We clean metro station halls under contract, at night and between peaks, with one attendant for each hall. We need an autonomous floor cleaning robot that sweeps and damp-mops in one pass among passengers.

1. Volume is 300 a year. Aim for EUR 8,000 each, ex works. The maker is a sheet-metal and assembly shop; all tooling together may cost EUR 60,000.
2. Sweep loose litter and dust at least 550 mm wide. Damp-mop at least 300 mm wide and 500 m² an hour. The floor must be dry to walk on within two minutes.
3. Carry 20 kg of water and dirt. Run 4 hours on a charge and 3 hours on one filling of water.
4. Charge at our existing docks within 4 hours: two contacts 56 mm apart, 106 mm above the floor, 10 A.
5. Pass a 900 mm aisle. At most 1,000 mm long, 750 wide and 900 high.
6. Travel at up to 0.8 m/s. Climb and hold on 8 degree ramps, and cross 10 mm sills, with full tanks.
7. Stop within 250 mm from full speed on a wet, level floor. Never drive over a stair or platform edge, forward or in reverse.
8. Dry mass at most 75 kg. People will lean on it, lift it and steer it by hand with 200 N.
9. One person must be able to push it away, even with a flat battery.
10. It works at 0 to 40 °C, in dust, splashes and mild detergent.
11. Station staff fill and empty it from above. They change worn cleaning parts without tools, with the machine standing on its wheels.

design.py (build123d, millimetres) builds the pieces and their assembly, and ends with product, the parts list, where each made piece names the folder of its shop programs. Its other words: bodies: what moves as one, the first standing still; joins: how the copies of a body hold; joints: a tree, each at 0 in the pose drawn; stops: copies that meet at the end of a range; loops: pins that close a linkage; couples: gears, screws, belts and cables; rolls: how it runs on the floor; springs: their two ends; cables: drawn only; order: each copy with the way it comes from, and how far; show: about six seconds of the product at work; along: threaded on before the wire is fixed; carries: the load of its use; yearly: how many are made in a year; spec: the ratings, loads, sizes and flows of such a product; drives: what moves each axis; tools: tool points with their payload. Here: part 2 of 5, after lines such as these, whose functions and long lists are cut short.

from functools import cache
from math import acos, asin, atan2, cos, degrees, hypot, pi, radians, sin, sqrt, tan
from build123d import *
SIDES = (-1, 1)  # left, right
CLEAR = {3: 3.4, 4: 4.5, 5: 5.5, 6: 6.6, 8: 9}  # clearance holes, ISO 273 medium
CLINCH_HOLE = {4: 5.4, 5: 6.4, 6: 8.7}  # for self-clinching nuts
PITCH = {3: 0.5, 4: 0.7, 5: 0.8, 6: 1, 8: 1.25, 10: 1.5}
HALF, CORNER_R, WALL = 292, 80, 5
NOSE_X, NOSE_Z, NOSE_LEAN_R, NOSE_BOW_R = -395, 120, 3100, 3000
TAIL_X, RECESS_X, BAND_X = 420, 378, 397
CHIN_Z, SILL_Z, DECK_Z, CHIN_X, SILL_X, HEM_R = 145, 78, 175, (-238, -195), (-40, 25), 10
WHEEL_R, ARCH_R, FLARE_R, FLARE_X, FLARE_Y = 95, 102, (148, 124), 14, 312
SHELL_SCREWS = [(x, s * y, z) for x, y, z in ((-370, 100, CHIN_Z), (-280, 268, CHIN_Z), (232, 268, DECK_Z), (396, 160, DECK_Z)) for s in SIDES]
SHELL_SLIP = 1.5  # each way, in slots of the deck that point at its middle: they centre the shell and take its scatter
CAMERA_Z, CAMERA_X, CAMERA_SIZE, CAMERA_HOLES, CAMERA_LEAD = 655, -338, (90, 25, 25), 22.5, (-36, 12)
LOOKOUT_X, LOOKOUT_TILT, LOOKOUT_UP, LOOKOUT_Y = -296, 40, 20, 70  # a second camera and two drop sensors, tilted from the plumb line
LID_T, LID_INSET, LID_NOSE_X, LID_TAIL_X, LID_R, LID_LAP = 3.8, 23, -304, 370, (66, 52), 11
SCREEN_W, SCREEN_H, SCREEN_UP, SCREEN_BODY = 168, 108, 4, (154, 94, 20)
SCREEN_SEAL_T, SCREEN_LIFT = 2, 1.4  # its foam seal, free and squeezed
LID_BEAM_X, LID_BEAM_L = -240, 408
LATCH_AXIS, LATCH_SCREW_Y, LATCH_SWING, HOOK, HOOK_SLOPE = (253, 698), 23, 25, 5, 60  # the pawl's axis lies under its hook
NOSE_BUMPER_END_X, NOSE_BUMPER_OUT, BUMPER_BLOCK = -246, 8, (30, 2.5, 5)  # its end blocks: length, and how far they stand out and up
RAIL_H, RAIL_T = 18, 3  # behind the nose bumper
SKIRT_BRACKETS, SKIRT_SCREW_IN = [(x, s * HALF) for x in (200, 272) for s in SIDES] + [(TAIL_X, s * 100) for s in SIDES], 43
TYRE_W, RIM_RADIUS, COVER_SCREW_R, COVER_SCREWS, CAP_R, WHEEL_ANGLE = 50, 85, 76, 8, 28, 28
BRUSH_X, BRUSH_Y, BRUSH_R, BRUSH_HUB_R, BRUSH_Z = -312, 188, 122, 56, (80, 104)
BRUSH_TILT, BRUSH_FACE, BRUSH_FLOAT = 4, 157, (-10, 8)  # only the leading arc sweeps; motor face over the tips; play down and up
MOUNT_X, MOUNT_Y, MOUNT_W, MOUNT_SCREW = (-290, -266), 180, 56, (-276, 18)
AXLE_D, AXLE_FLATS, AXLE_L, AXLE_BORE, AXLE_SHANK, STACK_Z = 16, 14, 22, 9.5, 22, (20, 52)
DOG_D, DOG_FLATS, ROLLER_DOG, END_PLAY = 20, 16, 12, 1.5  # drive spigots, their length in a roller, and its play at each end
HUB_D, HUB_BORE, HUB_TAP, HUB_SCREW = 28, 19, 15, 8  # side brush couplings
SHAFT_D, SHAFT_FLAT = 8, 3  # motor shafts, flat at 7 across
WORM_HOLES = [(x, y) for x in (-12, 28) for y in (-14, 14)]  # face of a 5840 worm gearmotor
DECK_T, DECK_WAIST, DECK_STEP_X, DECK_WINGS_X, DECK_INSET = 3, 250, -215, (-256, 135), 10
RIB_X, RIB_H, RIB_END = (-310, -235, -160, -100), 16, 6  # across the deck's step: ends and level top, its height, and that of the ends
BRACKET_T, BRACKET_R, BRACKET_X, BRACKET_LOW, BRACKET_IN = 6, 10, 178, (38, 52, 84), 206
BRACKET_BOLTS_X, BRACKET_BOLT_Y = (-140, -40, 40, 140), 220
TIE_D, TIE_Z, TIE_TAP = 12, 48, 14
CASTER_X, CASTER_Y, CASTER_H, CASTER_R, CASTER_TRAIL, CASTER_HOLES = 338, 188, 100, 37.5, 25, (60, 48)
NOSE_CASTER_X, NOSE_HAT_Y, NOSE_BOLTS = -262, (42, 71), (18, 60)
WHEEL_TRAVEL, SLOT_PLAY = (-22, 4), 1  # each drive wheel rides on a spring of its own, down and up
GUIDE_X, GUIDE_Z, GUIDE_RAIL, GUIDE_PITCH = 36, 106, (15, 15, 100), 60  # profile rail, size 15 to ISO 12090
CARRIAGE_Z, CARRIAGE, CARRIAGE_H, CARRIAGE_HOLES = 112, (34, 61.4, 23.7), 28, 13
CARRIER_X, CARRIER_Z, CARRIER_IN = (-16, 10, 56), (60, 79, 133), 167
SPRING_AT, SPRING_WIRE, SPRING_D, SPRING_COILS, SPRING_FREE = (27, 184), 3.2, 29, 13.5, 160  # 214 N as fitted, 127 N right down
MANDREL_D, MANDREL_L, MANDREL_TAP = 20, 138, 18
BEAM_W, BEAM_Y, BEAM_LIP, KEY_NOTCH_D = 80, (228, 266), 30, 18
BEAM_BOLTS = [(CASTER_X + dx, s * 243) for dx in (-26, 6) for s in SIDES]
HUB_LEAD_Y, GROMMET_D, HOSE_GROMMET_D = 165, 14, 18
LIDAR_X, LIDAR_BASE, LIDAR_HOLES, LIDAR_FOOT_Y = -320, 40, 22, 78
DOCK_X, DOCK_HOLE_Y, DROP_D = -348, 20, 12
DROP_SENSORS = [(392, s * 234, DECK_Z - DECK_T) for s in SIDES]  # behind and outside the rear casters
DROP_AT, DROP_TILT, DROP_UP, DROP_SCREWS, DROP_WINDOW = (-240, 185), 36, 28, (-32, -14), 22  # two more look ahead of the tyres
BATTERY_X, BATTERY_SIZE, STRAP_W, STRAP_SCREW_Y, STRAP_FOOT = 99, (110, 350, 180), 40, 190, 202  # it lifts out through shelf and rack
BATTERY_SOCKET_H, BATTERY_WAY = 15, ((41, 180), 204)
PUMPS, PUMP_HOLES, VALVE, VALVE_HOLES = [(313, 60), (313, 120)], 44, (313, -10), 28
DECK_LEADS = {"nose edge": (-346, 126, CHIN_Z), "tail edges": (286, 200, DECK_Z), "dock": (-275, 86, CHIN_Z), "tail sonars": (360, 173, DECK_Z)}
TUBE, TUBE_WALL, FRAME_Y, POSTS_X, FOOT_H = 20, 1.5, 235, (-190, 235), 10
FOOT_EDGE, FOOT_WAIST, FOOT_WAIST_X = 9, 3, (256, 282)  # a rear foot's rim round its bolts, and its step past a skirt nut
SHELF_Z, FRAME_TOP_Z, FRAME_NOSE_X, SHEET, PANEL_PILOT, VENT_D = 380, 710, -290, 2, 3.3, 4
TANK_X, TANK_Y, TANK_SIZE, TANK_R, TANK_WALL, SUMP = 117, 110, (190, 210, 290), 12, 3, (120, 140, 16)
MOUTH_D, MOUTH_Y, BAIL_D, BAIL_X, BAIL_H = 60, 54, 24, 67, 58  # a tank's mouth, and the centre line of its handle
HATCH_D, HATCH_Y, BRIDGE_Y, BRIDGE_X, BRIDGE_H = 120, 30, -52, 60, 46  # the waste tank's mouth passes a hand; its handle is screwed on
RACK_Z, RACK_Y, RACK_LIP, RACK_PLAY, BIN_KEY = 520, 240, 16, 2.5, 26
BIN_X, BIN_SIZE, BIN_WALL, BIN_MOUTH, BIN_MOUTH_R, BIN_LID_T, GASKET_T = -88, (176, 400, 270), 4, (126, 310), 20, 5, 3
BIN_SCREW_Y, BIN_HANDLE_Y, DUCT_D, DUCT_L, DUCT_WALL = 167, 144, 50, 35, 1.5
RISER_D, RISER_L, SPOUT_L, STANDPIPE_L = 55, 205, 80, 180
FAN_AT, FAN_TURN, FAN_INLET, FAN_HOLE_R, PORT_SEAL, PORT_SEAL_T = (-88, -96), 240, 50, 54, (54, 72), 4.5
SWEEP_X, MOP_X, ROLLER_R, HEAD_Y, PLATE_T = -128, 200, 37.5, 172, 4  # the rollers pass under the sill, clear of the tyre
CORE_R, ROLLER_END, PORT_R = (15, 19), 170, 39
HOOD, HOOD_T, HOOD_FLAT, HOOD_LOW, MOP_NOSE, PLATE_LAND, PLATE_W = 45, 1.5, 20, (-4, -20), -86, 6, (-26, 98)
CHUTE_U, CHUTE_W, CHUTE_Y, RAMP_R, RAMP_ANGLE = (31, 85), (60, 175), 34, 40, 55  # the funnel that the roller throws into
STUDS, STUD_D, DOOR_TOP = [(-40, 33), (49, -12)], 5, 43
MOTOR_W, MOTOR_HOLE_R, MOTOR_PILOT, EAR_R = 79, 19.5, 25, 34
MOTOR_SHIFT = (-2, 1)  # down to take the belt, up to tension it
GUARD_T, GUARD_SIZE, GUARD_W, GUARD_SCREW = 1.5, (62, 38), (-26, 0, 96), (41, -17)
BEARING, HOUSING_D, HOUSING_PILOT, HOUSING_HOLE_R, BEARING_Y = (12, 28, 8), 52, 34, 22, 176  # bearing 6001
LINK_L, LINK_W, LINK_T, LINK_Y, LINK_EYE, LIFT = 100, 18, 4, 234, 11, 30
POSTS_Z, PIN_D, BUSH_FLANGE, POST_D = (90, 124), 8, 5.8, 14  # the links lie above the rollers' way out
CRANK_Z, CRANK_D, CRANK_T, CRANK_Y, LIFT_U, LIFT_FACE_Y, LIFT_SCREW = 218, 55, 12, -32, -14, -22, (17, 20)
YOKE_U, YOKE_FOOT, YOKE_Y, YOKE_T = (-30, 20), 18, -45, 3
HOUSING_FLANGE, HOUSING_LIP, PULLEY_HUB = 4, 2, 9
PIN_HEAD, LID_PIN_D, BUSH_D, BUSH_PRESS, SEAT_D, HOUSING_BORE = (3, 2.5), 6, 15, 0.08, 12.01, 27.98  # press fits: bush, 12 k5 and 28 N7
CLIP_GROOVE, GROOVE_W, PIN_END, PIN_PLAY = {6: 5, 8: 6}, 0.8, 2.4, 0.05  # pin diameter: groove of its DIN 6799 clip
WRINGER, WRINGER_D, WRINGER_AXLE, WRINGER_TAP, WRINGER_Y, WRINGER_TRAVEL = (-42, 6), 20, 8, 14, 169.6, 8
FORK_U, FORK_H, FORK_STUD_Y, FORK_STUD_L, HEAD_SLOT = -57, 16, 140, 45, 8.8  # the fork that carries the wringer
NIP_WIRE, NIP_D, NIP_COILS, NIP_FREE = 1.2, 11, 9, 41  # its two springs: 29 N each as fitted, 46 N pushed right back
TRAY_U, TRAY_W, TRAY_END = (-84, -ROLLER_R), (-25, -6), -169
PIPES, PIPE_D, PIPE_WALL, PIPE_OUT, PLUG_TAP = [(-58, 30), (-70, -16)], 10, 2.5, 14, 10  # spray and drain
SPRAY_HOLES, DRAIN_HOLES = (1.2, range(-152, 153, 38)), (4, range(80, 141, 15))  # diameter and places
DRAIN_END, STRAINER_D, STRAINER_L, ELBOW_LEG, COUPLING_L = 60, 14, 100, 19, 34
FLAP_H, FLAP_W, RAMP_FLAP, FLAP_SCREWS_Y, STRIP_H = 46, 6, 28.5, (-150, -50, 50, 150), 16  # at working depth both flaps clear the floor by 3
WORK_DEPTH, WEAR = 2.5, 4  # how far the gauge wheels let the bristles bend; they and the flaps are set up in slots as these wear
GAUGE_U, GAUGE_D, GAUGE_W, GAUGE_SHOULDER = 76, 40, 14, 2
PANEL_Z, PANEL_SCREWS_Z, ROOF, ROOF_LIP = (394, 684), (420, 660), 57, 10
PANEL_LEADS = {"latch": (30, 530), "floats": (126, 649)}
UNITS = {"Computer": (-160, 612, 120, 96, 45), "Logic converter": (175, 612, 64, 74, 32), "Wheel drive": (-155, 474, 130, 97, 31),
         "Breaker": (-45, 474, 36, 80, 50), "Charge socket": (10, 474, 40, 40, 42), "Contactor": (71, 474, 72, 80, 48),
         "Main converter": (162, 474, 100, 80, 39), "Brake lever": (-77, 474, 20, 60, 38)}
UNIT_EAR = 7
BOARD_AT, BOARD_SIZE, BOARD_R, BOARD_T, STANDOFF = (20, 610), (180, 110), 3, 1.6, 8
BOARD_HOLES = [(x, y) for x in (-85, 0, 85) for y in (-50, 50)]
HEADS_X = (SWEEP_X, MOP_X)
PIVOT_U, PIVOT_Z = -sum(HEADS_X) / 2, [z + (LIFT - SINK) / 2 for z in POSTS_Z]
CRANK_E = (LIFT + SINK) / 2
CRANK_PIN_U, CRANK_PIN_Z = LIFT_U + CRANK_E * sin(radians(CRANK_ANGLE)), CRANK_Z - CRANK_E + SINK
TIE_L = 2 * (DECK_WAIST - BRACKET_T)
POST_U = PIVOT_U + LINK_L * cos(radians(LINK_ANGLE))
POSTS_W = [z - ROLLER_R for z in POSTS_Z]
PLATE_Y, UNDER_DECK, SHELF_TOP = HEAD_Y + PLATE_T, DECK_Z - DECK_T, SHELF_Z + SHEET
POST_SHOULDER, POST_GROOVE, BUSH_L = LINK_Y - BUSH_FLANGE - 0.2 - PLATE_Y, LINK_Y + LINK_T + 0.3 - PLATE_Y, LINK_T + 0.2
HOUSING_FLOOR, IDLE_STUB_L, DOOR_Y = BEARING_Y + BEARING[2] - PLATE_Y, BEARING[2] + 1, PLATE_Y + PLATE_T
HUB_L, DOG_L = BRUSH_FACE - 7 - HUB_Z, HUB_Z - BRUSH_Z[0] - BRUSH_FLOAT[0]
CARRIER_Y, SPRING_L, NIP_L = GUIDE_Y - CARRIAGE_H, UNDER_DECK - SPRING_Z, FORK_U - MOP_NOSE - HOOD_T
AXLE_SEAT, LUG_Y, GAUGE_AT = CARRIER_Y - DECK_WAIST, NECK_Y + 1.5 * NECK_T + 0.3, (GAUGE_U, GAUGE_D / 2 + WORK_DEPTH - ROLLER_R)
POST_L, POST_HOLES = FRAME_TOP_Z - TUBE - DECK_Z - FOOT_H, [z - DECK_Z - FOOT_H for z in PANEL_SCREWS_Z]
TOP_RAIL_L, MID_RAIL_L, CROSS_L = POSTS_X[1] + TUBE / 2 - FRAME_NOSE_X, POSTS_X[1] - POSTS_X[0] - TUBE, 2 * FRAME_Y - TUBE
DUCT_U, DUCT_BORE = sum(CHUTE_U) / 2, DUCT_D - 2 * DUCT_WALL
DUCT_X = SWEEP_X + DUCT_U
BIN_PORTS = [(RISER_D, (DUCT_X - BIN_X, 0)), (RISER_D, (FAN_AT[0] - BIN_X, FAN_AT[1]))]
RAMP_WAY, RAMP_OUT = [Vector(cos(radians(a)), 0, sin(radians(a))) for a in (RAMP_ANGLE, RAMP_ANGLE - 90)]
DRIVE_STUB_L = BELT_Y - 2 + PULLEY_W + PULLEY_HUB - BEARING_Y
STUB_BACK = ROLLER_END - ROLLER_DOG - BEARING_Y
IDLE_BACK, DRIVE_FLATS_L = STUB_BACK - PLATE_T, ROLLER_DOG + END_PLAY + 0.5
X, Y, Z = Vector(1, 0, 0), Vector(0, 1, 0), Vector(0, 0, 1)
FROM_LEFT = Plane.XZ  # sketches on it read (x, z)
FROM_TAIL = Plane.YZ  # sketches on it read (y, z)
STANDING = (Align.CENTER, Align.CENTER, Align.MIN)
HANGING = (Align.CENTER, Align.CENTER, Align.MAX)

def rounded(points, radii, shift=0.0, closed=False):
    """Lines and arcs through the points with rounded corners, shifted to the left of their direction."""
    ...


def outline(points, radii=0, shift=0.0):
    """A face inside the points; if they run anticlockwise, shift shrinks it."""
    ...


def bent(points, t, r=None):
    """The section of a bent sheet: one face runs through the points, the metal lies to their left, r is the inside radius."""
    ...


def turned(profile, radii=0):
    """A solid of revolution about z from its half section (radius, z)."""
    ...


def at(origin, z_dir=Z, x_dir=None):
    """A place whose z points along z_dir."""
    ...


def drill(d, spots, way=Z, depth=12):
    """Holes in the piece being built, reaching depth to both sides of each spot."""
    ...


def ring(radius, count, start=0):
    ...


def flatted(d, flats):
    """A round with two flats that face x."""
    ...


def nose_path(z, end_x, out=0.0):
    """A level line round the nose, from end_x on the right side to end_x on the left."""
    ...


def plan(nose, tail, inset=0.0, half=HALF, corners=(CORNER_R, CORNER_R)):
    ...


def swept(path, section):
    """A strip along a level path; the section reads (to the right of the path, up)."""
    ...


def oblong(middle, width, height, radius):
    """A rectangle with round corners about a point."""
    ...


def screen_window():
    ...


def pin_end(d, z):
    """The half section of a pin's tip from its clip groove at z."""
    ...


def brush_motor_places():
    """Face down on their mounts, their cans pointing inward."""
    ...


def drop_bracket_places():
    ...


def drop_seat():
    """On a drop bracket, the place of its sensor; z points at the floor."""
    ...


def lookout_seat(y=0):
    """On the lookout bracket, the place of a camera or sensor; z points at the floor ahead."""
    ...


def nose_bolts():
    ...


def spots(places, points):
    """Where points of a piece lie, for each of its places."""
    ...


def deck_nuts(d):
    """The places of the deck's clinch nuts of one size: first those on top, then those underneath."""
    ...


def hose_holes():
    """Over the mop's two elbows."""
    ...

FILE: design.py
def make_deck():
    """The chassis plate, stepped down in front for the side brushes and the scanner.."""
    with BuildPart() as deck:
        with BuildSketch(FROM_LEFT):
            add(bent([(NOSE_X, CHIN_Z - DECK_T), (DECK_STEP_X, CHIN_Z - DECK_T), (DECK_STEP_X, UNDER_DECK), (TAIL_X, UNDER_DECK)], DECK_T))
        extrude(amount=HALF, both=True)
        with BuildSketch():
            add(plan(NOSE_X, TAIL_X, DECK_INSET))
            add([oblong((sum(DECK_WINGS_X) / 2, s * (DECK_WAIST + 50)), DECK_WINGS_X[1] - DECK_WINGS_X[0], 100, 8) for s in SIDES], mode=Mode.SUBTRACT)
            windows = [oblong((x, -116), 2 * EAR_R + 16, 178, 10) for x in HEADS_X]  # roller motors, belts and yokes
            windows += [oblong((DUCT_X, 0), CHUTE_U[1] - CHUTE_U[0] + 10, 252, 8)]  # funnel
            windows += [oblong((BATTERY_X, s * 84), 80, 140, 15) for s in SIDES]  # under the battery's tray
            windows += [oblong((VALVE[0], -125), 90, 150, 15), oblong((-150, 115), 60, 150, 15)]  # air outlets
            windows += [oblong((MOP_X, 115), 70, 130, 15), *[oblong((10, s * 66), 56, 104, 15) for s in SIDES]]  # they save weight
            add(windows, mode=Mode.SUBTRACT)
            with Locations(*[Pos(x, y) * Rot(0, 0, degrees(atan2(y, x))) for x, y, z in SHELL_SCREWS]):
                SlotCenterToCenter(2 * SHELL_SLIP, CLEAR[5], mode=Mode.SUBTRACT)
        extrude(amount=DECK_Z, mode=Mode.INTERSECT)
        through = lambda d, places: drill(d, [(p[0], p[1], DECK_Z) for p in map(tuple, places)], depth=40)
        through(MANDREL_D + 1.5, [(SPRING_AT[0], s * SPRING_AT[1]) for s in SIDES])
        through(HUB_D + 8, spots(brush_motor_places(), [(0, 0, 21)]))
        through(DROP_WINDOW, spots([place * drop_seat() for place in drop_bracket_places()], [(0, 0, 22)]))
        through(CLEAR[8], [(x, s * FRAME_Y) for x in POSTS_X for s in SIDES])
        through(CLEAR[6], [(x, s * BRACKET_BOLT_Y) for x in BRACKET_BOLTS_X for s in SIDES] + BEAM_BOLTS)
        through(CLEAR[4], [(DOCK_X, s * DOCK_HOLE_Y) for s in SIDES])
        through(DROP_D, DROP_SENSORS)
        through(HOSE_GROMMET_D, hose_holes())
        through(GROMMET_D, [(0, s * HUB_LEAD_Y) for s in SIDES] + [*DECK_LEADS.values()])
        for d, hole in CLINCH_HOLE.items():
            through(hole, [place.position for place in deck_nuts(d)])
    return deck.part


def make_deck_rib():
    """Welded on along each edge of the deck, it carries the nose and its caster across the step to post and wheel bracket.."""
    (front, knee, shoulder, back), riser, top = RIB_X, DECK_STEP_X - DECK_T, DECK_Z + RIB_H
    with BuildPart() as rib:
        with BuildSketch():
            add(outline([(front, CHIN_Z), (riser, CHIN_Z), (riser, DECK_Z), (back, DECK_Z), (back, DECK_Z + RIB_END), (shoulder, top), (knee, top),
                         (front, CHIN_Z + RIB_END)], [0, DECK_T + 1, 2 * DECK_T - 1, 0, 3, 40, 40, 3]))
        extrude(amount=DECK_T / 2, both=True)
    return rib.part


def make_bumper_rail():
    """Flat bar, welded under the deck's front edge: the nose bumper is squeezed against it.."""
    return swept(nose_path(CHIN_Z, NOSE_BUMPER_END_X), oblong((-DECK_INSET - RAIL_T / 2, -DECK_T - RAIL_H / 2), RAIL_T, RAIL_H, 0))


def make_brush_mount():
    """Holds a side brush's motor, tilted forward."""
    face, (riser, heel) = brush_motor_places()[0].position, MOUNT_X
    top = lambda x: (x, face.Z + (x - face.X) * tan(radians(BRUSH_TILT)))
    motors = [Pos(0, -s * MOUNT_Y) * place for place, s in zip(brush_motor_places(), SIDES)]
    with BuildPart() as mount:
        with BuildSketch(FROM_LEFT):
            add(bent([(heel, CHIN_Z + DECK_T), (riser, CHIN_Z + DECK_T), top(riser), top(face.X - 22)], DECK_T))
        extrude(amount=MOUNT_W / 2, both=True)
        with BuildSketch(Plane(motors[0])):
            with Locations((BRUSH_Y - MOUNT_Y, 0)):
                SlotCenterToCenter(2 * (BRUSH_Y - MOUNT_Y), SHAFT_D + 4)
        extrude(amount=DECK_T, mode=Mode.SUBTRACT)
        drill(CLEAR[4], spots(motors[:1], WORM_HOLES), Plane(motors[0]).z_dir, 5)
        drill(CLEAR[4], [(MOUNT_SCREW[0], s * MOUNT_SCREW[1], CHIN_Z) for s in SIDES])
    return mount.part


def make_drop_bracket():
    """Aims a drop sensor outward through the deck."""
    seat, tip = drop_seat(), (Rot(0, -DROP_TILT, 0) * Pos(DROP_UP + 13, 0, 0)).position
    with BuildPart() as bracket:
        with BuildSketch(FROM_LEFT):
            add(bent([(DROP_SCREWS[0] - 8, 0), (0, 0), (tip.X, tip.Z)], DECK_T))
        extrude(amount=12, both=True)
        drill(CLEAR[4], [(x, 0, 0) for x in DROP_SCREWS])
        drill(DROP_D, [seat.position], Plane(seat).z_dir, 5)
    return bracket.part


def make_nose_bracket():
    """Hangs the nose caster under the deck.."""
    (web, tip), under = NOSE_HAT_Y, CHIN_Z - 2 * DECK_T
    with BuildPart() as bracket:
        with BuildSketch(FROM_TAIL):
            half = [(-tip, under), (-web, under), (-web, CASTER_H)]
            add(bent(half + [(-y, z) for y, z in reversed(half)], DECK_T))
        extrude(amount=BEAM_W / 2, both=True)
        drill(CLEAR[6], [(x - NOSE_CASTER_X, y, under) for x, y in nose_bolts()])
        drill(CLINCH_HOLE[6], [(x, y, CASTER_H) for x, y in caster_holes()])
    return bracket.part


def guide_screws():
    return [(0, s * GUIDE_PITCH / 2) for s in SIDES]


def carriage_screws():
    return [(i * CARRIAGE_HOLES, j * CARRIAGE_HOLES) for i in SIDES for j in SIDES]


def bracket_outline():
    low, knee, high = BRACKET_LOW
    edge = [(BRACKET_X, DECK_Z), (BRACKET_X, high), (70, high), (50, knee), (12, low)]
    return outline(edge + [(-x, z) for x, z in reversed(edge)], [0, 12, 20, 15, 20, 20, 15, 20, 12, 0])


def bracket_windows():
    return [oblong((s * 100, 119), 96, 46, 12) for s in SIDES]


def make_wheel_bracket():
    """Carries a wheel's guide rail and the link pivots of both heads, and lets the rollers pass under its ends. The ends of the axle's slot
    stop the wheel's travel. Drawn for the right side."""
    with BuildPart() as bracket:
        with BuildSketch(FROM_TAIL):
            add(bent([(DECK_WAIST, BRACKET_LOW[0]), (DECK_WAIST, UNDER_DECK), (BRACKET_IN, UNDER_DECK)], BRACKET_T, BRACKET_R))
        extrude(amount=BRACKET_X, both=True)
        with BuildSketch(FROM_LEFT):
            add(bracket_outline())
        extrude(amount=-HALF, mode=Mode.INTERSECT)
        with BuildSketch(FROM_LEFT):
            add(bracket_windows())
            with Locations((0, WHEEL_R + sum(WHEEL_TRAVEL) / 2)):
                SlotOverall(WHEEL_TRAVEL[1] - WHEEL_TRAVEL[0] + AXLE_SHANK, AXLE_SHANK + 2 * SLOT_PLAY, rotation=90)
        extrude(amount=-HALF, mode=Mode.SUBTRACT)
        drill(PIN_D + 0.1, [(x + PIVOT_U, DECK_WAIST, z) for x in HEADS_X for z in PIVOT_Z], Y)
        drill(CLEAR[6], [(0, DECK_WAIST, TIE_Z)], Y)
        drill(CLEAR[5], [(s * GUIDE_X, DECK_WAIST, GUIDE_Z + z) for s in SIDES for x, z in guide_screws()], Y)
        drill(6, [(x, BRACKET_BOLT_Y, UNDER_DECK) for x in BRACKET_BOLTS_X])
    return bracket.part


def make_right_carrier():
    """Joins a hub motor's axle to the carriage of its guide."""
    (front, heel, back), (low, chin, top) = CARRIER_X, CARRIER_Z
    with BuildPart() as carrier:
        with BuildSketch(FROM_TAIL.offset(front)):
            add(bent([(CARRIER_IN, low), (CARRIER_Y, low), (CARRIER_Y, top)], BRACKET_T, BRACKET_R))
        extrude(amount=back - front)
        with BuildSketch(FROM_LEFT):
            add(outline([(heel, low - 1), (back, low - 1), (back, top), (heel, top), (front, 2 * WHEEL_R - chin), (front, chin), (heel, chin)],
                        [0, 0, 6, 8, 10, 10, 2]))
        extrude(amount=-HALF, mode=Mode.INTERSECT)
        with BuildSketch(FROM_LEFT):
            with Locations((0, WHEEL_R)):
                add(flatted(AXLE_D + 0.3, AXLE_FLATS + 0.3))
        extrude(amount=-HALF, mode=Mode.SUBTRACT)
        drill(CLEAR[4], [(GUIDE_X + x, CARRIER_Y, CARRIAGE_Z + z) for x, z in carriage_screws()], Y)
        drill(CLEAR[6], [(*SPRING_AT, low)])
    return carrier.part


def make_left_carrier():
    with BuildPart() as carrier:
        add(make_right_carrier())
        mirror(about=Plane.XZ, mode=Mode.REPLACE)
    return carrier.part


def coil(outer, wire, length):
    with BuildPart() as spring:
        Cylinder(outer / 2, length, align=STANDING)
        Hole(outer / 2 - wire)
    return spring.part


def make_wheel_spring():
    return coil(SPRING_D, SPRING_WIRE, SPRING_L)


def make_spring_mandrel():
    """Keeps a wheel's spring straight, and slides through the deck.."""
    with BuildPart() as mandrel:
        Cylinder(MANDREL_D / 2, MANDREL_L, align=STANDING)
        chamfer(mandrel.edges().sort_by(Axis.Z)[-1], 2)
        drill(6, [(0, 0, 0)], depth=MANDREL_TAP)
    return mandrel.part


def make_axle_tie():
    """Keeps the wheel brackets from splaying under the overhung wheels.."""
    with BuildPart() as tie:
        Cylinder(TIE_D / 2, TIE_L)
        drill(6, [(0, 0, s * TIE_L / 2) for s in SIDES], depth=TIE_TAP)
    return tie.part


def caster_holes():
    return [(i * CASTER_HOLES[0] / 2, j * CASTER_HOLES[1] / 2) for i in SIDES for j in SIDES]


def beam_windows():
    return [oblong((-4, s * 74), 44, 124, 12) for s in SIDES]


def beam_notches():
    """The way to the skirt's screws."""
    return [(x - SKIRT_SCREW_IN - CASTER_X, y, CASTER_H) for x, y in SKIRT_BRACKETS if x == TAIL_X]


def make_caster_beam():
    web, tip = BEAM_Y
    with BuildPart() as beam:
        with BuildSketch(FROM_TAIL):
            half = [(-tip, UNDER_DECK - DECK_T), (-web, UNDER_DECK - DECK_T), (-web, CASTER_H)]
            add(bent(half + [(-y, z) for y, z in reversed(half)], DECK_T))
        extrude(amount=BEAM_W / 2, both=True)
        with BuildSketch(FROM_LEFT):  # a lip stiffens the span between the casters
            front = -BEAM_W / 2 - 2 * DECK_T
            add(bent([(front, CASTER_H + BEAM_LIP), (front, CASTER_H), (0, CASTER_H)], DECK_T))
        extrude(amount=web - 4 * DECK_T, both=True)
        with BuildSketch(Plane.XY.offset(CASTER_H)):
            add(beam_windows())
        extrude(amount=DECK_T, mode=Mode.SUBTRACT)
        drill(CLEAR[6], [(x - CASTER_X, y, UNDER_DECK) for x, y in BEAM_BOLTS])
        drill(CLINCH_HOLE[6], [(x, y + s * CASTER_Y, CASTER_H) for x, y in caster_holes() for s in SIDES])
        drill(KEY_NOTCH_D, beam_notches())
    return beam.part


def hat(foot, width, height, t=SHEET):
    """A hat section on z = 0 with the clear width and height given."""
    return bent([(-foot, 0), (-width / 2, 0), (-width / 2, height), (width / 2, height), (width / 2, 0), (foot, 0)], t)


def make_lidar_bracket():
    with BuildPart() as bracket:
        with BuildSketch(FROM_TAIL):
            add(hat(LIDAR_FOOT_Y + 10, 2 * LIDAR_FOOT_Y - 28, LIDAR_BASE - SHEET))
        extrude(amount=30, both=True)
        drill(CLEAR[4], [(0, s * LIDAR_FOOT_Y, 0) for s in SIDES])
        drill(CLEAR[3], [(i * LIDAR_HOLES, j * LIDAR_HOLES, LIDAR_BASE) for i in SIDES for j in SIDES])
    return bracket.part


def make_battery_tray():
    """Shuts the deck under the battery."""
    half = BATTERY_SIZE[0] / 2 + 1 + SHEET
    with BuildPart() as tray:
        with BuildSketch(FROM_LEFT):
            add(bent([(-half, 25), (-half, 0), (half, 0), (half, 25)], SHEET))
        extrude(amount=BATTERY_SIZE[1] / 2 - 3, both=True)
        with BuildSketch():
            RectangleRounded(STRAP_W, 2 * STRAP_FOOT, 4)
        extrude(amount=SHEET)
        drill(CLEAR[6], [(0, s * STRAP_SCREW_Y, 0) for s in SIDES])
    return tray.part


def make_battery_strap():
    with BuildPart() as strap:
        with BuildSketch(FROM_TAIL):
            add(hat(STRAP_FOOT, BATTERY_SIZE[1] + 2, BATTERY_SIZE[2] + GASKET_T))
        extrude(amount=STRAP_W / 2, both=True)
        drill(CLEAR[6], [(0, s * STRAP_SCREW_Y, 0) for s in SIDES])
    return strap.part


def make_battery_pad():
    with BuildPart() as pad:  # foam, squeezed by a quarter beside a leg of the strap
        with BuildSketch():
            RectangleRounded(STRAP_W - 4, 40, 5)
        extrude(amount=GASKET_T + 1)
    return pad.part


def make_brush_hub():
    """Couples a side brush to its motor."""
    with BuildPart() as hub:
        Cylinder(HUB_D / 2, HUB_L, align=STANDING)
        with BuildSketch():
            add(flatted(DOG_D - 0.1, DOG_FLATS - 0.1))
        extrude(amount=-DOG_L)
        drill(SHAFT_D, [(0, 0, HUB_L)], depth=HUB_BORE)
        drill(6, [(0, 0, -DOG_L)], depth=HUB_TAP)
        drill(5, [(HUB_D / 2, 0, HUB_L - HUB_SCREW)], X, HUB_D / 2)
    return hub.part


# Upper frame

def frame_tube(length, d, holes):
    """Square tube along z with holes in the wall that faces x.."""
    with BuildPart() as tube:
        with BuildSketch():
            RectangleRounded(TUBE, TUBE, 2)
            RectangleRounded(TUBE - 2 * TUBE_WALL, TUBE - 2 * TUBE_WALL, 2 - TUBE_WALL, mode=Mode.SUBTRACT)
        extrude(amount=length)
        drill(d, [(TUBE / 2, 0, z) for z in holes], X, 4)
    return tube.part


def make_post():
    return frame_tube(POST_L, PANEL_PILOT, POST_HOLES)

def make_top_rail():
    return frame_tube(TOP_RAIL_L, VENT_D, [TOP_RAIL_L / 2])


def make_mid_rail():
    return frame_tube(MID_RAIL_L, VENT_D, [MID_RAIL_L / 4])


def make_cross_member():
    """The latch's two pilot holes vent the other members."""
    return frame_tube(CROSS_L, PANEL_PILOT, [CROSS_L / 2 + s * LATCH_SCREW_Y for s in SIDES])


def make_lid_beam():
    return frame_tube(LID_BEAM_L, VENT_D, [LID_BEAM_L / 2])


def make_post_foot():
    with BuildPart() as foot:
        Box(TUBE, TUBE, FOOT_H, align=STANDING)
        Hole(4)
    return foot.part


def rear_foot_bolts():
    return [(x - POSTS_X[1], y - FRAME_Y) for x, y in BEAM_BOLTS if y > 0]


def rear_foot_plan():
    ((near, y), (far, _)), half, (start, end) = rear_foot_bolts(), TUBE / 2, [x - POSTS_X[1] for x in FOOT_WAIST_X]
    inner, waist, outer, tip = -half - FOOT_WAIST, half - FOOT_WAIST, y + FOOT_EDGE, far + FOOT_EDGE
    return outline([(-half, inner), (near - FOOT_EDGE, inner), (tip, y - FOOT_EDGE - 2), (tip, outer), (near - FOOT_EDGE, outer), (end, waist),
                    (start, waist), (half + FOOT_WAIST, half), (-half, half)], [2, 20, 4, 4, 20, 20, 10, 10, 2])


def make_rear_foot():
    """Reaches back from its post over the caster beam, whose bolts it takes: the casters bear on the frame. y points out of the robot.."""
    with BuildPart() as foot:
        with BuildSketch():
            add(rear_foot_plan())
        extrude(amount=FOOT_H / 2, both=True)
        drill(8, [(0, 0)])
        drill(6, rear_foot_bolts())
    return foot.part


def make_shelf():
    """Carries the bin over its two air ports, and the tanks, whose sumps hang in the opening that the battery comes out by.."""
    front, back, inner = POSTS_X[0] + TUBE / 2, POSTS_X[1] - TUBE / 2, FRAME_Y - TUBE / 2 - 3
    with BuildPart() as shelf:
        with BuildSketch(FROM_LEFT):
            add(bent([(back, -18), (back, SHEET), (front, SHEET), (front, -18)], SHEET))
        extrude(amount=inner, both=True)
        with BuildSketch():
            add(oblong(((front + back) / 2, 0), back - front - 24, 2 * FRAME_Y + 4, 5))
        extrude(amount=SHEET)
        with BuildSketch():
            (near, far), side = BATTERY_WAY
            add([oblong(((near + far) / 2, 0), far - near, 2 * side, 6), oblong((BIN_X, 125), 96, 150, 15)])
        extrude(amount=SHEET, mode=Mode.SUBTRACT)
        drill(DUCT_BORE, [(DUCT_X, 0, 0)])
        drill(FAN_INLET + 2, [(*FAN_AT, 0)])
        drill(CLEAR[4], [(FAN_AT[0] + x, FAN_AT[1] + y, 0) for x, y in ring(FAN_HOLE_R, 3)])
    return shelf.part


def make_rack():
    """Guides bin and tanks onto the shelf, and keeps them upright in a stop. The bin passes only the right way round.."""
    front, back = POSTS_X[0] + TUBE / 2, POSTS_X[1] - TUBE / 2
    with BuildPart() as rack:
        with BuildSketch(FROM_TAIL.offset(front)):
            add(bent([(RACK_Y, -RACK_LIP), (RACK_Y, SHEET), (-RACK_Y, SHEET), (-RACK_Y, -RACK_LIP)], SHEET))
        extrude(amount=back - front)
        with BuildSketch():
            add(oblong((front, 0), 2 * TUBE, 2 * (FRAME_Y - TUBE / 2), 3))
        extrude(amount=SHEET)
        with BuildSketch():
            add(Pos(BIN_X, 0) * bin_plan(-RACK_PLAY))
            add([oblong((TANK_X, s * TANK_Y), TANK_SIZE[0] + 2 * RACK_PLAY, TANK_SIZE[1] + 2 * RACK_PLAY, TANK_R) for s in SIDES])
            add(oblong((TANK_X, 0), TANK_SIZE[0] - 2 * TANK_R, 2 * TANK_R, 0))  # leaves a nose between the tanks at each end
        extrude(amount=SHEET, mode=Mode.SUBTRACT)
    return rack.part


def make_duct_stub():
    with BuildPart() as stub:  # takes a suction hose of 50 bore
        Cylinder(DUCT_D / 2, DUCT_L, align=STANDING)
        Hole(DUCT_D / 2 - DUCT_WALL)
    return stub.part


def make_camera_bracket():
    back, top = CAMERA_X + CAMERA_SIZE[2], FRAME_TOP_Z - TUBE
    with BuildPart() as bracket:
        with BuildSketch(FROM_LEFT):
            add(bent([(FRAME_NOSE_X + 14, top), (back, top), (back, CAMERA_Z - 12)], SHEET))
        extrude(amount=35, both=True)
        drill(CLEAR[3], [(back, s * CAMERA_HOLES, CAMERA_Z) for s in SIDES], X)
    return bracket.part


def make_lookout_bracket():
    """Aims the floor camera and two drop sensors down past the bumper.."""
    seat = Plane(lookout_seat())
    tip = (Pos(LOOKOUT_X, 0, FRAME_TOP_Z) * Rot(0, LOOKOUT_TILT, 0) * Pos(-LOOKOUT_UP - 12, 0, 0)).position
    with BuildPart() as bracket:
        with BuildSketch(FROM_LEFT):
            add(bent([(tip.X, tip.Z), (LOOKOUT_X, FRAME_TOP_Z), (FRAME_NOSE_X + 14, FRAME_TOP_Z)], DECK_T))
        extrude(amount=LOOKOUT_Y + 12, both=True)
        for d, places in ((CLEAR[3], (-CAMERA_HOLES, CAMERA_HOLES)), (DROP_D, (-LOOKOUT_Y, LOOKOUT_Y)), (CAMERA_LEAD[1], CAMERA_LEAD[:1])):
            drill(d, [seat.origin + Y * y for y in places], seat.z_dir, 5)
    return bracket.part


def unit_screws(name):
    y, z, width, height, depth = UNITS[name]
    return [(y, z + s * (height / 2 + UNIT_EAR)) for s in SIDES]


def make_panel():
    """Carries the electrics, facing the door, under a roof that sheds drips past them.."""
    low, high = PANEL_Z
    with BuildPart() as panel:
        with BuildSketch(FROM_LEFT):
            add(bent([(ROOF, high + ROOF_LIP), (ROOF, high), (0, high), (0, low), (18, low)], SHEET))
        extrude(amount=FRAME_Y + TUBE / 2, both=True)
        drill(CLEAR[4], [(0, s * FRAME_Y, z) for s in SIDES for z in PANEL_SCREWS_Z], X)
        drill(CLINCH_HOLE[4], [(0, y, z) for name in UNITS for y, z in unit_screws(name)], X)
        drill(4.2, [(0, BOARD_AT[0] + y, BOARD_AT[1] + z) for y, z in BOARD_HOLES], X)
        drill(GROMMET_D, [(0, y, z) for y, z in PANEL_LEADS.values()], X)
    return panel.part


def make_power_board():
    with BuildPart() as board:
        with BuildSketch():
            RectangleRounded(*BOARD_SIZE, BOARD_R)
        extrude(amount=BOARD_T)
        drill(3.2, BOARD_HOLES)
    return board.part


# Tanks and bin

def rounded_box(size, radius, inset):
    """A box on z = 0 with all edges round; with inset, the room inside it."""
    with BuildPart() as box:
        with Locations((0, 0, size[2] / 2)):
            Box(*[side - 2 * inset for side in size])
        fillet(box.edges(), radius - inset)
    return box.part


def tank_body(inset=0.0, bail=True):
    """Ten litres, with a sump."""
    height = TANK_SIZE[2]
    with BuildPart() as body:
        add(rounded_box(TANK_SIZE, TANK_R, inset))
        with BuildSketch(Plane.XY.offset(inset - SUMP[2])):
            RectangleRounded(SUMP[0] - 2 * inset, SUMP[1] - 2 * inset, 20 - inset)
        extrude(amount=SUMP[2] + 10)
        fillet(body.faces().sort_by(Axis.Z)[0].edges(), 8 - inset)
        if bail:
            with BuildSketch(Plane.XY.offset(height - 10)):
                with Locations((-BAIL_X, 0)):
                    Circle(BAIL_D / 2 - inset)
            corners = [(-BAIL_X, height - 10), (-BAIL_X, height + BAIL_H), (BAIL_X, height + BAIL_H), (BAIL_X, height - 10)]
            sweep(path=FROM_LEFT * Wire(rounded(corners, BAIL_D)))
        fillet([e for face in body.faces().filter_by(Plane.XY) for wire in face.inner_wires() for e in wire.edges()], 3 + inset)
    return body.part


def make_clean_tank():
    with BuildPart() as tank:
        add(tank_body())
        add(tank_body(TANK_WALL), mode=Mode.SUBTRACT)
        drill(MOUTH_D, [(0, MOUTH_Y, TANK_SIZE[2])], depth=2 * TANK_WALL)
    return tank.part


def bridge_feet():
    return [(s * BRIDGE_X, BRIDGE_Y, TANK_SIZE[2]) for s in SIDES]


def make_waste_tank():
    """A plain room with round corners: it is poured out and scrubbed through its wide mouth.."""
    with BuildPart() as tank:
        add(tank_body(bail=False))
        add(tank_body(TANK_WALL, bail=False), mode=Mode.SUBTRACT)
        drill(HATCH_D, [(0, HATCH_Y, TANK_SIZE[2])], depth=2 * TANK_WALL)
        drill(6, bridge_feet(), depth=2 * TANK_WALL)
    return tank.part


def bin_plan(inset=0.0):
    """One corner is cut off as a key.."""
    x, y = BIN_SIZE[0] / 2, BIN_SIZE[1] / 2
    return outline([(-x, -y), (x, -y), (x, y), (BIN_KEY - x, y), (-x, y - BIN_KEY)], 16, inset)


def bin_body(inset=0.0):
    with BuildPart() as body:  # ten litres under the spout and the filter
        with BuildSketch(Plane.XY.offset(inset)):
            add(bin_plan(inset))
        extrude(amount=BIN_SIZE[2] - 2 * inset)
        fillet([e for face in body.faces().filter_by(Plane.XY) for e in face.edges()], 12 - inset)
    return body.part


def make_bin():
    with BuildPart() as dust_bin:
        add(bin_body())
        add(bin_body(BIN_WALL), mode=Mode.SUBTRACT)
        with BuildSketch(Plane.XY.offset(BIN_SIZE[2])):
            RectangleRounded(*BIN_MOUTH, BIN_MOUTH_R)
        extrude(amount=-2 * BIN_WALL, mode=Mode.SUBTRACT)
        drill(5, [(0, s * BIN_SCREW_Y, BIN_SIZE[2]) for s in SIDES])
        for d, spot in BIN_PORTS:
            drill(d, [spot])
    return dust_bin.part


def bin_cover(thickness, mouth):
    with BuildPart() as cover:
        with BuildSketch():
            RectangleRounded(BIN_MOUTH[0] + 22, 2 * BIN_SCREW_Y + 26, 20)
            if mouth:
                RectangleRounded(*BIN_MOUTH, BIN_MOUTH_R, mode=Mode.SUBTRACT)
        extrude(amount=thickness)
        drill(9 if mouth else CLEAR[4], [(0, s * BIN_SCREW_Y) for s in SIDES])
        if not mouth:
            drill(CLEAR[5], [(0, s * BIN_HANDLE_Y) for s in SIDES])
            drill(CLEAR[4], [BIN_PORTS[1][1]])
    return cover.part


def make_bin_lid():
    return bin_cover(BIN_LID_T, False)


def make_bin_seal():
    return bin_cover(GASKET_T, True)


def make_port_seal():
    """A ring of soft EPDM sealing foam, 4 kPa: the bin's own weight squeezes both rings by a third, down to its feet.."""
    bore, across = PORT_SEAL
    with BuildPart() as seal:
        with BuildSketch():
            RectangleRounded(across, across, across / 2 - 4)
        extrude(amount=PORT_SEAL_T)
        drill(bore, [(0, 0)])
    return seal.part


def bin_pipe(length, mitred):
    """Wider than the duct."""
    with BuildPart() as pipe:
        Cylinder(RISER_D / 2, length + RISER_D * mitred, align=STANDING)
        Hole(RISER_D / 2 - PIPE_WALL)
        if mitred:
            split(bisect_by=Plane((0, 0, length), z_dir=X + Z), keep=Keep.BOTTOM)
    return pipe.part


def make_riser():
    return bin_pipe(RISER_L, True)  # it keeps the dirt from falling back


def make_spout():
    return bin_pipe(SPOUT_L, True)  # it throws the dirt to the far end of the bin from the filter


def make_standpipe():
    return bin_pipe(STANDPIPE_L, False)  # it leads the clean air down from the filter, and keeps the dirt out of the fan


# Cleaning heads, drawn about the roller's axis

def housing_holes():
    return ring(HOUSING_HOLE_R, 3, 90)


def motor_holes():
    return ring(MOTOR_HOLE_R, 4, 45)


def guard_holes():
    return [(s * GUARD_SCREW[0], GUARD_SCREW[1]) for s in SIDES]


def plate_outline(front, back, ear, heel):
    """x is u and y is w. It rises behind for the links' posts, and on the drive side in an ear for the motor. A heel carries a gauge wheel.."""
    (low, high), left, roof, top = PLATE_W, front - PLATE_LAND, HOOD + PLATE_LAND, MOTOR_W + EAR_R
    upper = [(EAR_R - 1, high), (0, top + 6), (-EAR_R, high), (-EAR_R, roof)] if ear else [(CHUTE_U[0] - PLATE_LAND, high), (CHUTE_U[0] - PLATE_LAND, roof)]
    return outline([(left, low), ((GAUGE_U if heel else STUDS[1][0]) + 10, low), (back, roof / 2), (back, high), *upper, (left, roof)],
                   [4, 10, 10, 8, *([10, 30, 20, 6] if ear else [8, 6]), 6])


def drive_plate(front, back, heel=False):
    """The motor slides in slots to tension its belt.."""
    with BuildPart() as plate:
        with BuildSketch():
            add(plate_outline(front, back, True, heel))
            for d, points in ((MOTOR_PILOT + 0.3, [(0, 0)]), (CLEAR[4], motor_holes())):
                with Locations(*[(u, MOTOR_W + sum(MOTOR_SHIFT) / 2 + w) for u, w in points]):
                    SlotCenterToCenter(MOTOR_SHIFT[1] - MOTOR_SHIFT[0], d, rotation=90, mode=Mode.SUBTRACT)
        extrude(amount=PLATE_T)
        drill(HOUSING_PILOT + 0.2, [(0, 0)])
        drill(4, housing_holes() + guard_holes())
        drill(PIN_D + 0.2, [(POST_U, w) for w in POSTS_W])
    return plate.part


def idle_plate(front, back, tray=False):
    """The roller comes out through its port, and beside that the mop's tray.."""
    with BuildPart() as plate:
        with BuildSketch():
            add(plate_outline(front, back, False, not tray))
            Circle(PORT_R, mode=Mode.SUBTRACT)
            if tray:
                add(oblong((TRAY_U[0] / 2, TRAY_W[0]), 2 - TRAY_U[0], 2 * (TRAY_W[1] - TRAY_W[0] + 1), 2), mode=Mode.SUBTRACT)
        extrude(amount=PLATE_T)
        drill(STUD_D, STUDS)
        drill(PIN_D + 0.2, [(POST_U, w) for w in POSTS_W])
    return plate.part


def sweep_plate(blank):
    with BuildPart() as plate:  # the gauge wheel is set in a slot
        add(blank)
        with BuildSketch():
            with Locations((GAUGE_AT[0], GAUGE_AT[1] + WEAR / 2)):
                SlotCenterToCenter(WEAR, CLEAR[6], rotation=90)
        extrude(amount=PLATE_T, mode=Mode.SUBTRACT)
    return plate.part


def make_sweep_plate():
    return sweep_plate(drive_plate(-HOOD, CHUTE_U[1] + PLATE_LAND, heel=True))


def make_sweep_idle_plate():
    return sweep_plate(idle_plate(-HOOD, CHUTE_U[1] + PLATE_LAND))


def wringer_slot(width, beyond=1):
    """The way of a wringer screw's head; it reaches so far past the working place."""
    return oblong((WRINGER[0] + (beyond - WRINGER_TRAVEL) / 2, WRINGER[1]), WRINGER_TRAVEL + beyond + width - 0.3, width, width / 2 - 0.2)


def mop_plate(blank, beyond):
    with BuildPart() as plate:
        add(blank)
        with BuildSketch():
            add(wringer_slot(HEAD_SLOT, beyond))
        extrude(amount=PLATE_T, mode=Mode.SUBTRACT)
        drill(PIPE_D + 0.2, PIPES[:1])
    return plate.part


def make_mop_plate():
    return mop_plate(drive_plate(MOP_NOSE, POST_U + 11), 1)


def make_mop_idle_plate():
    return mop_plate(idle_plate(MOP_NOSE, POST_U + 11, tray=True), 10)  # its slot opens into the port


def roller_door(front):
    """Shuts a roller's port and carries its idle bearing."""
    left, right, low = STUDS[0][0] - 10, STUDS[1][0] + 10, PLATE_W[0]
    with BuildPart() as door:
        with BuildSketch():
            add(outline([(front, low), (right, low), (right, -2), (HOOD_FLAT + 2, DOOR_TOP), (left, DOOR_TOP), (front, 0)], 6))
        extrude(amount=PLATE_T)
        drill(HOUSING_PILOT + 0.2, [(0, 0)])
        drill(4, housing_holes())
        drill(STUD_D + 0.3, STUDS)
    return door.part


def make_sweep_door():
    return roller_door(-HOOD - PLATE_LAND)


def make_mop_door():
    with BuildPart() as door:
        add(roller_door(MOP_NOSE - 2))
        with BuildSketch():  # clears the wringer's screw
            add(wringer_slot(HEAD_SLOT + 2))
        extrude(amount=PLATE_T, mode=Mode.SUBTRACT)
        drill(PIPE_D + 0.2, PIPES[1:])
    return door.part


def make_belt_guard():
    """Keeps fingers and litter out of the belt.."""
    low, feet, top = GUARD_W
    with BuildPart() as guard:
        with BuildSketch(FROM_LEFT.offset(-top)):
            add(hat(GUARD_SCREW[0] + 8, *GUARD_SIZE, GUARD_T))
        extrude(amount=top - low)
        with BuildSketch():
            add(oblong((0, (feet + top) / 2), 4 * GUARD_SCREW[0], top - feet, 0))
        extrude(amount=2 * GUARD_T, mode=Mode.SUBTRACT)
        drill(CLEAR[4], guard_holes())
    return guard.part


def flap_places():
    """Outside the hood's front wall, and under the ramp; z points out of the head and y up."""
    return [at((-HOOD, 0, FLAP_W), -X, -Y), at(RAMP_OUT * RAMP_R + RAMP_WAY * RAMP_FLAP, RAMP_OUT, Y)]


def chute_line():
    """The funnel's roof from the tail, as (y, w)."""
    (eaves, top), side = CHUTE_W, HEAD_Y - 1
    return [(-side, eaves), (-CHUTE_Y, top), (CHUTE_Y, top), (side, eaves)]


def chute_wall(points, flap):
    """A folded wall across the head, cut to the funnel's gable.."""
    with BuildPart() as wall:
        with BuildSketch(FROM_LEFT):
            add(bent(points, HOOD_T))
        extrude(amount=HEAD_Y, both=True)
        with BuildSketch(FROM_TAIL):
            add(outline([(-HEAD_Y, -HOOD), (-HEAD_Y, CHUTE_W[0]), *chute_line(), (HEAD_Y, CHUTE_W[0]), (HEAD_Y, -HOOD)], [0, 0, 0, HOOD_T, HOOD_T, 0, 0, 0]))
        extrude(amount=2 * CHUTE_U[1], both=True, mode=Mode.INTERSECT)
        drill(CLEAR[4], spots([flap], [(y, 0) for y in FLAP_SCREWS_Y]), Plane(flap).z_dir, 5)
    return wall.part


def make_sweep_hood():
    front = CHUTE_U[0]
    return chute_wall([(front, CHUTE_W[1]), (front, HOOD), (-HOOD_FLAT, HOOD), (-HOOD, HOOD_FLAT), (-HOOD, HOOD_LOW[0])], flap_places()[0])


def make_sweep_ramp():
    """The roller throws what it sweeps up this ramp and into the funnel, over its whole width."""
    toe, back = RAMP_OUT * RAMP_R, CHUTE_U[1]
    return chute_wall([(toe.X, toe.Z), (back, toe.Z + (back - toe.X) * tan(radians(RAMP_ANGLE))), (back, CHUTE_W[1])], flap_places()[1])


def make_chute_roof():
    with BuildPart() as roof:  # its slopes turn the throw toward the duct
        with BuildSketch(FROM_TAIL.offset(CHUTE_U[0] - 1)):
            add(bent(chute_line(), HOOD_T))
        extrude(amount=CHUTE_U[1] - CHUTE_U[0] + 2)
        drill(DUCT_BORE, [(DUCT_U, 0, CHUTE_W[1])])
    return roof.part


def make_mop_hood():
    with BuildPart() as hood:
        with BuildSketch(FROM_LEFT):
            add(bent([(HOOD, HOOD_LOW[1]), (HOOD, HOOD_FLAT), (HOOD_FLAT, HOOD), (MOP_NOSE, HOOD), (MOP_NOSE, HOOD_LOW[0])], HOOD_T))
        extrude(amount=HEAD_Y, both=True)
        drill(CLEAR[5] + 0.5, [(MOP_NOSE, s * FORK_STUD_Y, WRINGER[1]) for s in SIDES], X, 5)
    return hood.part


def make_wringer_fork():
    """Two springs press it and its wringer against the sponge, as far as the knurled nuts on its studs allow. A hard sponge pushes it back;
    ten turns of the nuts draw it clear for storage or a change of roller.."""
    side, tip = WRINGER_Y + SHEET, WRINGER[0] + 6
    with BuildPart() as fork:
        with BuildSketch(Plane.XY.offset(WRINGER[1])):
            add(bent([(tip, side), (FORK_U, side), (FORK_U, -side), (tip, -side)], SHEET))
        extrude(amount=FORK_H / 2, both=True)
        fillet(fork.edges().filter_by(Axis.Y).group_by(Axis.X)[-1], 6)
        drill(CLEAR[5], [(WRINGER[0], s * side, WRINGER[1]) for s in SIDES], Y, 5)
        drill(STUD_D, [(FORK_U, s * FORK_STUD_Y, WRINGER[1]) for s in SIDES], X, 5)
    return fork.part


def make_wringer_spring():
    return coil(NIP_D, NIP_WIRE, NIP_L)


def tray_line():
    (front, lip), (low, top) = TRAY_U, TRAY_W
    return [(front, top), (front, low), (lip, low), (lip, top)]


def make_drain_tray():
    """Welded to the mop's door, it pulls out with it for rinsing. Its rear wall skims the water off, half a millimetre from the sponge.."""
    with BuildPart() as tray:
        with BuildSketch(FROM_LEFT.offset(-PLATE_Y)):
            add(bent(tray_line(), HOOD_T))
        extrude(amount=PLATE_Y - TRAY_END)
    return tray.part


def make_tray_end():
    with BuildPart() as end:
        with BuildSketch():
            add(outline(tray_line(), [0, 2 * HOOD_T, 2 * HOOD_T, 0]))
        extrude(amount=HOOD_T)
    return end.part


def water_pipe(d, holes, start, end):
    """Perforated along x. A set screw with thread sealant plugs its start.."""
    with BuildPart() as pipe:
        with Locations((0, 0, start)):
            Cylinder(PIPE_D / 2, end + PIPE_OUT - start, align=STANDING)
        Hole(PIPE_D / 2 - PIPE_WALL, 2 * PLATE_Y)
        drill(6, [(0, 0, start)], depth=PLUG_TAP)
        drill(d, [(PIPE_D / 2, 0, z) for z in holes], X, PIPE_D / 2)
    return pipe.part


def make_spray_pipe():
    return water_pipe(*SPRAY_HOLES, -PLATE_Y, PLATE_Y)


def make_drain_pipe():
    return water_pipe(*DRAIN_HOLES, DRAIN_END, DOOR_Y)


def flat_strip(height, shift=0):
    """Hangs from its row of holes along x; as slots they let it be set higher."""
    with BuildPart() as strip:
        with BuildSketch():
            add(oblong((0, (STRIP_H - height) / 2), 2 * HEAD_Y - 12, height, 2))
            if shift:
                add([oblong((y, -shift / 2), CLEAR[4], CLEAR[4] + shift, 2) for y in FLAP_SCREWS_Y], mode=Mode.SUBTRACT)
        extrude(amount=SHEET)
        if not shift:
            drill(CLEAR[4], [(y, 0) for y in FLAP_SCREWS_Y])
    return strip.part


def make_flap():
    return flat_strip(FLAP_H, WEAR)


def make_flap_strip():
    return flat_strip(STRIP_H)


def make_lift_yoke():
    """The head hangs on the crank pin by the window's top edge, and is free to ride up over the floor.."""
    pin, slot = CRANK_PIN_Z - ROLLER_R, PIN_D + 0.1
    with BuildPart() as yoke:
        with BuildSketch():
            add(outline([(-YOKE_FOOT, HOOD), (YOKE_FOOT, HOOD), (YOKE_U[1], pin + 14), (YOKE_U[0], pin + 14), (YOKE_U[0], pin - 3 * CRANK_E)], [0, 0, 8, 8, 8]))
            add(oblong((LIFT_U + CRANK_E / 2, pin - CRANK_E), CRANK_E + 4 + slot, 2 * CRANK_E + slot, slot / 2), mode=Mode.SUBTRACT)
        extrude(amount=YOKE_T)
    return yoke.part


def make_link_post():
    with BuildPart() as post:
        add(turned([(0, -PLATE_T), (PIN_D / 2, -PLATE_T), (PIN_D / 2, 0), (POST_D / 2, 0), (POST_D / 2, POST_SHOULDER), ((PIN_D - PIN_PLAY) / 2, POST_SHOULDER),
                    *pin_end(PIN_D, POST_GROOVE)]))
    return post.part


def make_link():
    with BuildPart() as link:
        with BuildSketch():
            SlotCenterToCenter(LINK_L, LINK_W)
        extrude(amount=LINK_T / 2, both=True)
        drill(LINK_EYE, [(s * LINK_L / 2, 0) for s in SIDES])
    return link.part


def flanged_bush(shaft, eye, length, d, flange):
    """Pressed into a reamed eye up to its flange, at z = 0.."""
    seat = (eye + BUSH_PRESS) / 2
    with BuildPart() as bush:
        add(turned([(0, -length), (seat - 0.4, -length), (seat, 0.4 - length), (seat, 0), (d / 2, 0), (d / 2, flange), (0, flange)]))
        Hole((shaft + 0.1) / 2)
    return bush.part


def make_link_bush():
    return flanged_bush(PIN_D, LINK_EYE, BUSH_L, BUSH_D, BUSH_FLANGE)  # its flange spaces the link


def make_bearing_housing():
    """z = 0 lies on the side plate or door."""
    seat, floor, boss = HOUSING_BORE / 2, HOUSING_FLOOR, HOUSING_PILOT / 2
    with BuildPart() as housing:
        add(turned([(seat + 0.5, -PLATE_T), (boss - 0.5, -PLATE_T), (boss, 0.5 - PLATE_T), (boss, 0), (HOUSING_D / 2, 0), (HOUSING_D / 2, HOUSING_FLANGE),
                    (boss + 1, HOUSING_FLANGE),
                    (boss + 1, floor + HOUSING_LIP), (BEARING[1] / 2 - 2, floor + HOUSING_LIP), (BEARING[1] / 2 - 2, floor), (seat, floor),
                    (seat, 0.5 - PLATE_T)]))
        drill(CLEAR[4], housing_holes())
    return housing.part


def stub(length, back):
    """A roller's journal."""
    dog, seat = (DOG_D - 0.1) / 2, SEAT_D / 2
    with BuildPart() as shaft:
        add(turned([(0, back), (dog - 1, back), (dog, back + 1), (dog, -1.5), (BEARING[0] / 2 + 2, -1.5), (BEARING[0] / 2 + 2, 0), (seat, 0),
                    (seat, length - 0.5), (seat - 0.5, length), (0, length)]))
    return shaft.part


def make_idle_stub():
    return stub(IDLE_STUB_L, IDLE_BACK)


def make_drive_stub():
    with BuildPart() as shaft:
        add(stub(DRIVE_STUB_L, STUB_BACK))
        with Locations(*[(s * (DOG_FLATS - 0.1 + 10) / 2, 0, STUB_BACK) for s in SIDES]):  # flats that drive the roller
            Box(10, DOG_D, DRIVE_FLATS_L, align=STANDING, mode=Mode.SUBTRACT)
        with Locations((BEARING[0] / 2 - 1 + 5, 0, DRIVE_STUB_L)):  # flat for the pulley's set screw
            Box(10, DOG_D, PULLEY_HUB, align=HANGING, mode=Mode.SUBTRACT)
    return shaft.part


def make_lift_crank():
    """Half a turn lifts the head by its whole throw.."""
    with BuildPart() as crank:
        Cylinder(CRANK_D / 2, CRANK_T, align=STANDING)
        drill(SHAFT_D, [(0, 0), (-CRANK_E, 0)], depth=CRANK_T)
        drill(5, [(0, CRANK_D / 2, CRANK_T / 2)], Y, CRANK_D / 2)
    return crank.part


def make_lift_bracket():
    with BuildPart() as bracket:
        with BuildSketch(FROM_TAIL):
            add(bent([(LIFT_FACE_Y - DECK_T, CRANK_Z + 38), (LIFT_FACE_Y - DECK_T, DECK_Z), (LIFT_SCREW[1] + 10, DECK_Z)], DECK_T))
        extrude(amount=LIFT_SCREW[0] + 9, both=True)
        fillet(bracket.edges().filter_by(Axis.Y).group_by(Axis.Z)[-1], 10)
        drill(12, [(0, LIFT_FACE_Y, CRANK_Z)], Y)
        drill(CLEAR[4], [(y, LIFT_FACE_Y, CRANK_Z + x) for x, y in WORM_HOLES], Y)
        drill(CLEAR[6], [(s * LIFT_SCREW[0], LIFT_SCREW[1], DECK_Z) for s in SIDES])
    return bracket.part


def make_screen_seal():
    with BuildPart() as seal:
        with BuildSketch():
            RectangleRounded(SCREEN_H, SCREEN_W, 6)
            add(screen_window(), mode=Mode.SUBTRACT)
        extrude(amount=SCREEN_SEAL_T)
    return seal.part


def make_screen_clamp():
    """Draws the screen onto its seal from behind.."""
    half, back, tip = SCREEN_BODY[0] / 2 + 8, -SCREEN_BODY[2] - SHEET, -LID_T - SCREEN_LIFT
    with BuildPart() as clamp:
        with BuildSketch(FROM_TAIL):
            add(bent([(-half, tip), (-half, back), (half, back), (half, tip)], SHEET))
        extrude(amount=15, both=True)
        drill(CLEAR[4], [(0, s * 37.5, back) for s in SIDES], depth=5)
    return clamp.part



def tapped(d, starts, way, depth, pitch=None):
    return [{"male": False, "d": d, "pitch": pitch or PITCH[d], "from": Vector(*p), "to": Vector(*p) + way * depth} for p in starts]


def make_hub_stator():
    """Axle and wound stack; z = 0 is level with the wheel bracket's outside and z points out. Encoder and brake are left out."""
    low, high = STACK_Z
    with BuildPart() as stator:
        add(turned([(0, AXLE_SEAT), (AXLE_SHANK / 2, AXLE_SEAT), (AXLE_SHANK / 2, 5), (8.5, 5), (8.5, 20), (14, 20), (14, 33), (46, 33), (46, low),
                    (65, low), (65, high), (46, high), (46, 39), (14, 39), (14, 56), (8.5, 56), (8.5, 70), (0, 70)]))
        with BuildSketch(Plane.XY.offset(AXLE_SEAT)):
            add(flatted(AXLE_D, AXLE_FLATS))
        extrude(amount=-AXLE_L)
        with Locations((0, 0, 36)), PolarLocations(57, 27):  # winding slots
            Box(14, 5, high - low, mode=Mode.SUBTRACT)
        drill(AXLE_BORE, [(0, 0, AXLE_SEAT)], depth=30 - AXLE_SEAT)
    return stator.part


def cover_screws():
    return ring(COVER_SCREW_R, COVER_SCREWS, WHEEL_ANGLE)


def make_hub_drum():
    with BuildPart() as drum:
        add(turned([(12, 6), (RIM_RADIUS, 6), (RIM_RADIUS, 58), (71, 58), (71, 11), (23, 11), (23, 20), (17.5, 20), (17.5, 10), (12, 10)]))
        drill(4, [(x, y, 58) for x, y in cover_screws()], depth=10)
    return drum.part


def make_hub_magnets():
    return turned([(65.7, STACK_Z[0]), (71, STACK_Z[0]), (71, STACK_Z[1]), (65.7, STACK_Z[1])])


def make_hub_bearing():
    return turned([(8.55, 0), (17.5, 0), (17.5, 10), (8.55, 10)])  # 6003, both rings as one

def make_hub_cover():
    with BuildPart() as cover:
        add(turned([(0, 76), (17.5, 76), (17.5, 56), (23, 56), (23, 61), (64, 61), (64, 58), (RIM_RADIUS, 58), (RIM_RADIUS, 63), (67, 63), (62, 68),
                    (CAP_R + 1, 68), (CAP_R - 1, 81), (0, 81)],
                   [0, 0, 0, 0, 0, 0, 0, 0, 2, 2, 4, 1, 3, 0]))
        drill(CLEAR[4], [(x, y, 60) for x, y in cover_screws()])
    return cover.part


def make_tyre():
    return turned([(RIM_RADIUS, 8), (WHEEL_R, 8), (WHEEL_R, 8 + TYRE_W), (RIM_RADIUS, 8 + TYRE_W)], [0, 7, 7, 0])


def guide_section(play=0.0):
    """A profile rail across x, on y = 0, with the waist that its carriage grips."""
    (width, height, length), waist = GUIDE_RAIL, 2
    half = [(width / 2, -play), (width / 2, 6), (width / 2 - waist, 8), (width / 2 - waist, 10), (width / 2, 12), (width / 2, height)]
    return outline(half + [(-x, y) for x, y in reversed(half)], 0, -play)


def make_guide_rail():
    with BuildPart() as rail:  # along y, on z = 0, tapped from below
        with BuildSketch(FROM_LEFT):
            add(guide_section())
        extrude(amount=GUIDE_RAIL[2] / 2, both=True)
        drill(5, guide_screws(), depth=8)
    return rail.part


def make_guide_carriage():
    width, length, height = CARRIAGE
    with BuildPart() as carriage:  # its balls and wipers are left out
        with Locations((0, 0, CARRIAGE_H)):
            Box(width, length, height, align=HANGING)
        with BuildSketch(FROM_LEFT):
            add(guide_section(0.05))
        extrude(amount=length, both=True, mode=Mode.SUBTRACT)
        drill(4, [(x, y, CARRIAGE_H) for x, y in carriage_screws()], depth=5)
    return carriage.part


def make_gauge_stud():
    """z = 0 is its shoulder, inside the side plate.."""
    foot = -GAUGE_SHOULDER - GAUGE_W - 0.4
    with BuildPart() as stud:
        add(turned([(0, foot), (4, foot), (4, -GAUGE_SHOULDER), (6, -GAUGE_SHOULDER), (6, 0), (3, 0), (3, 12.5), (2.5, 13), (0, 13)]))
        with BuildSketch(Plane.XY.offset(foot)):
            RegularPolygon(5, 6, major_radius=False)
        extrude(amount=-4)
    return stud.part
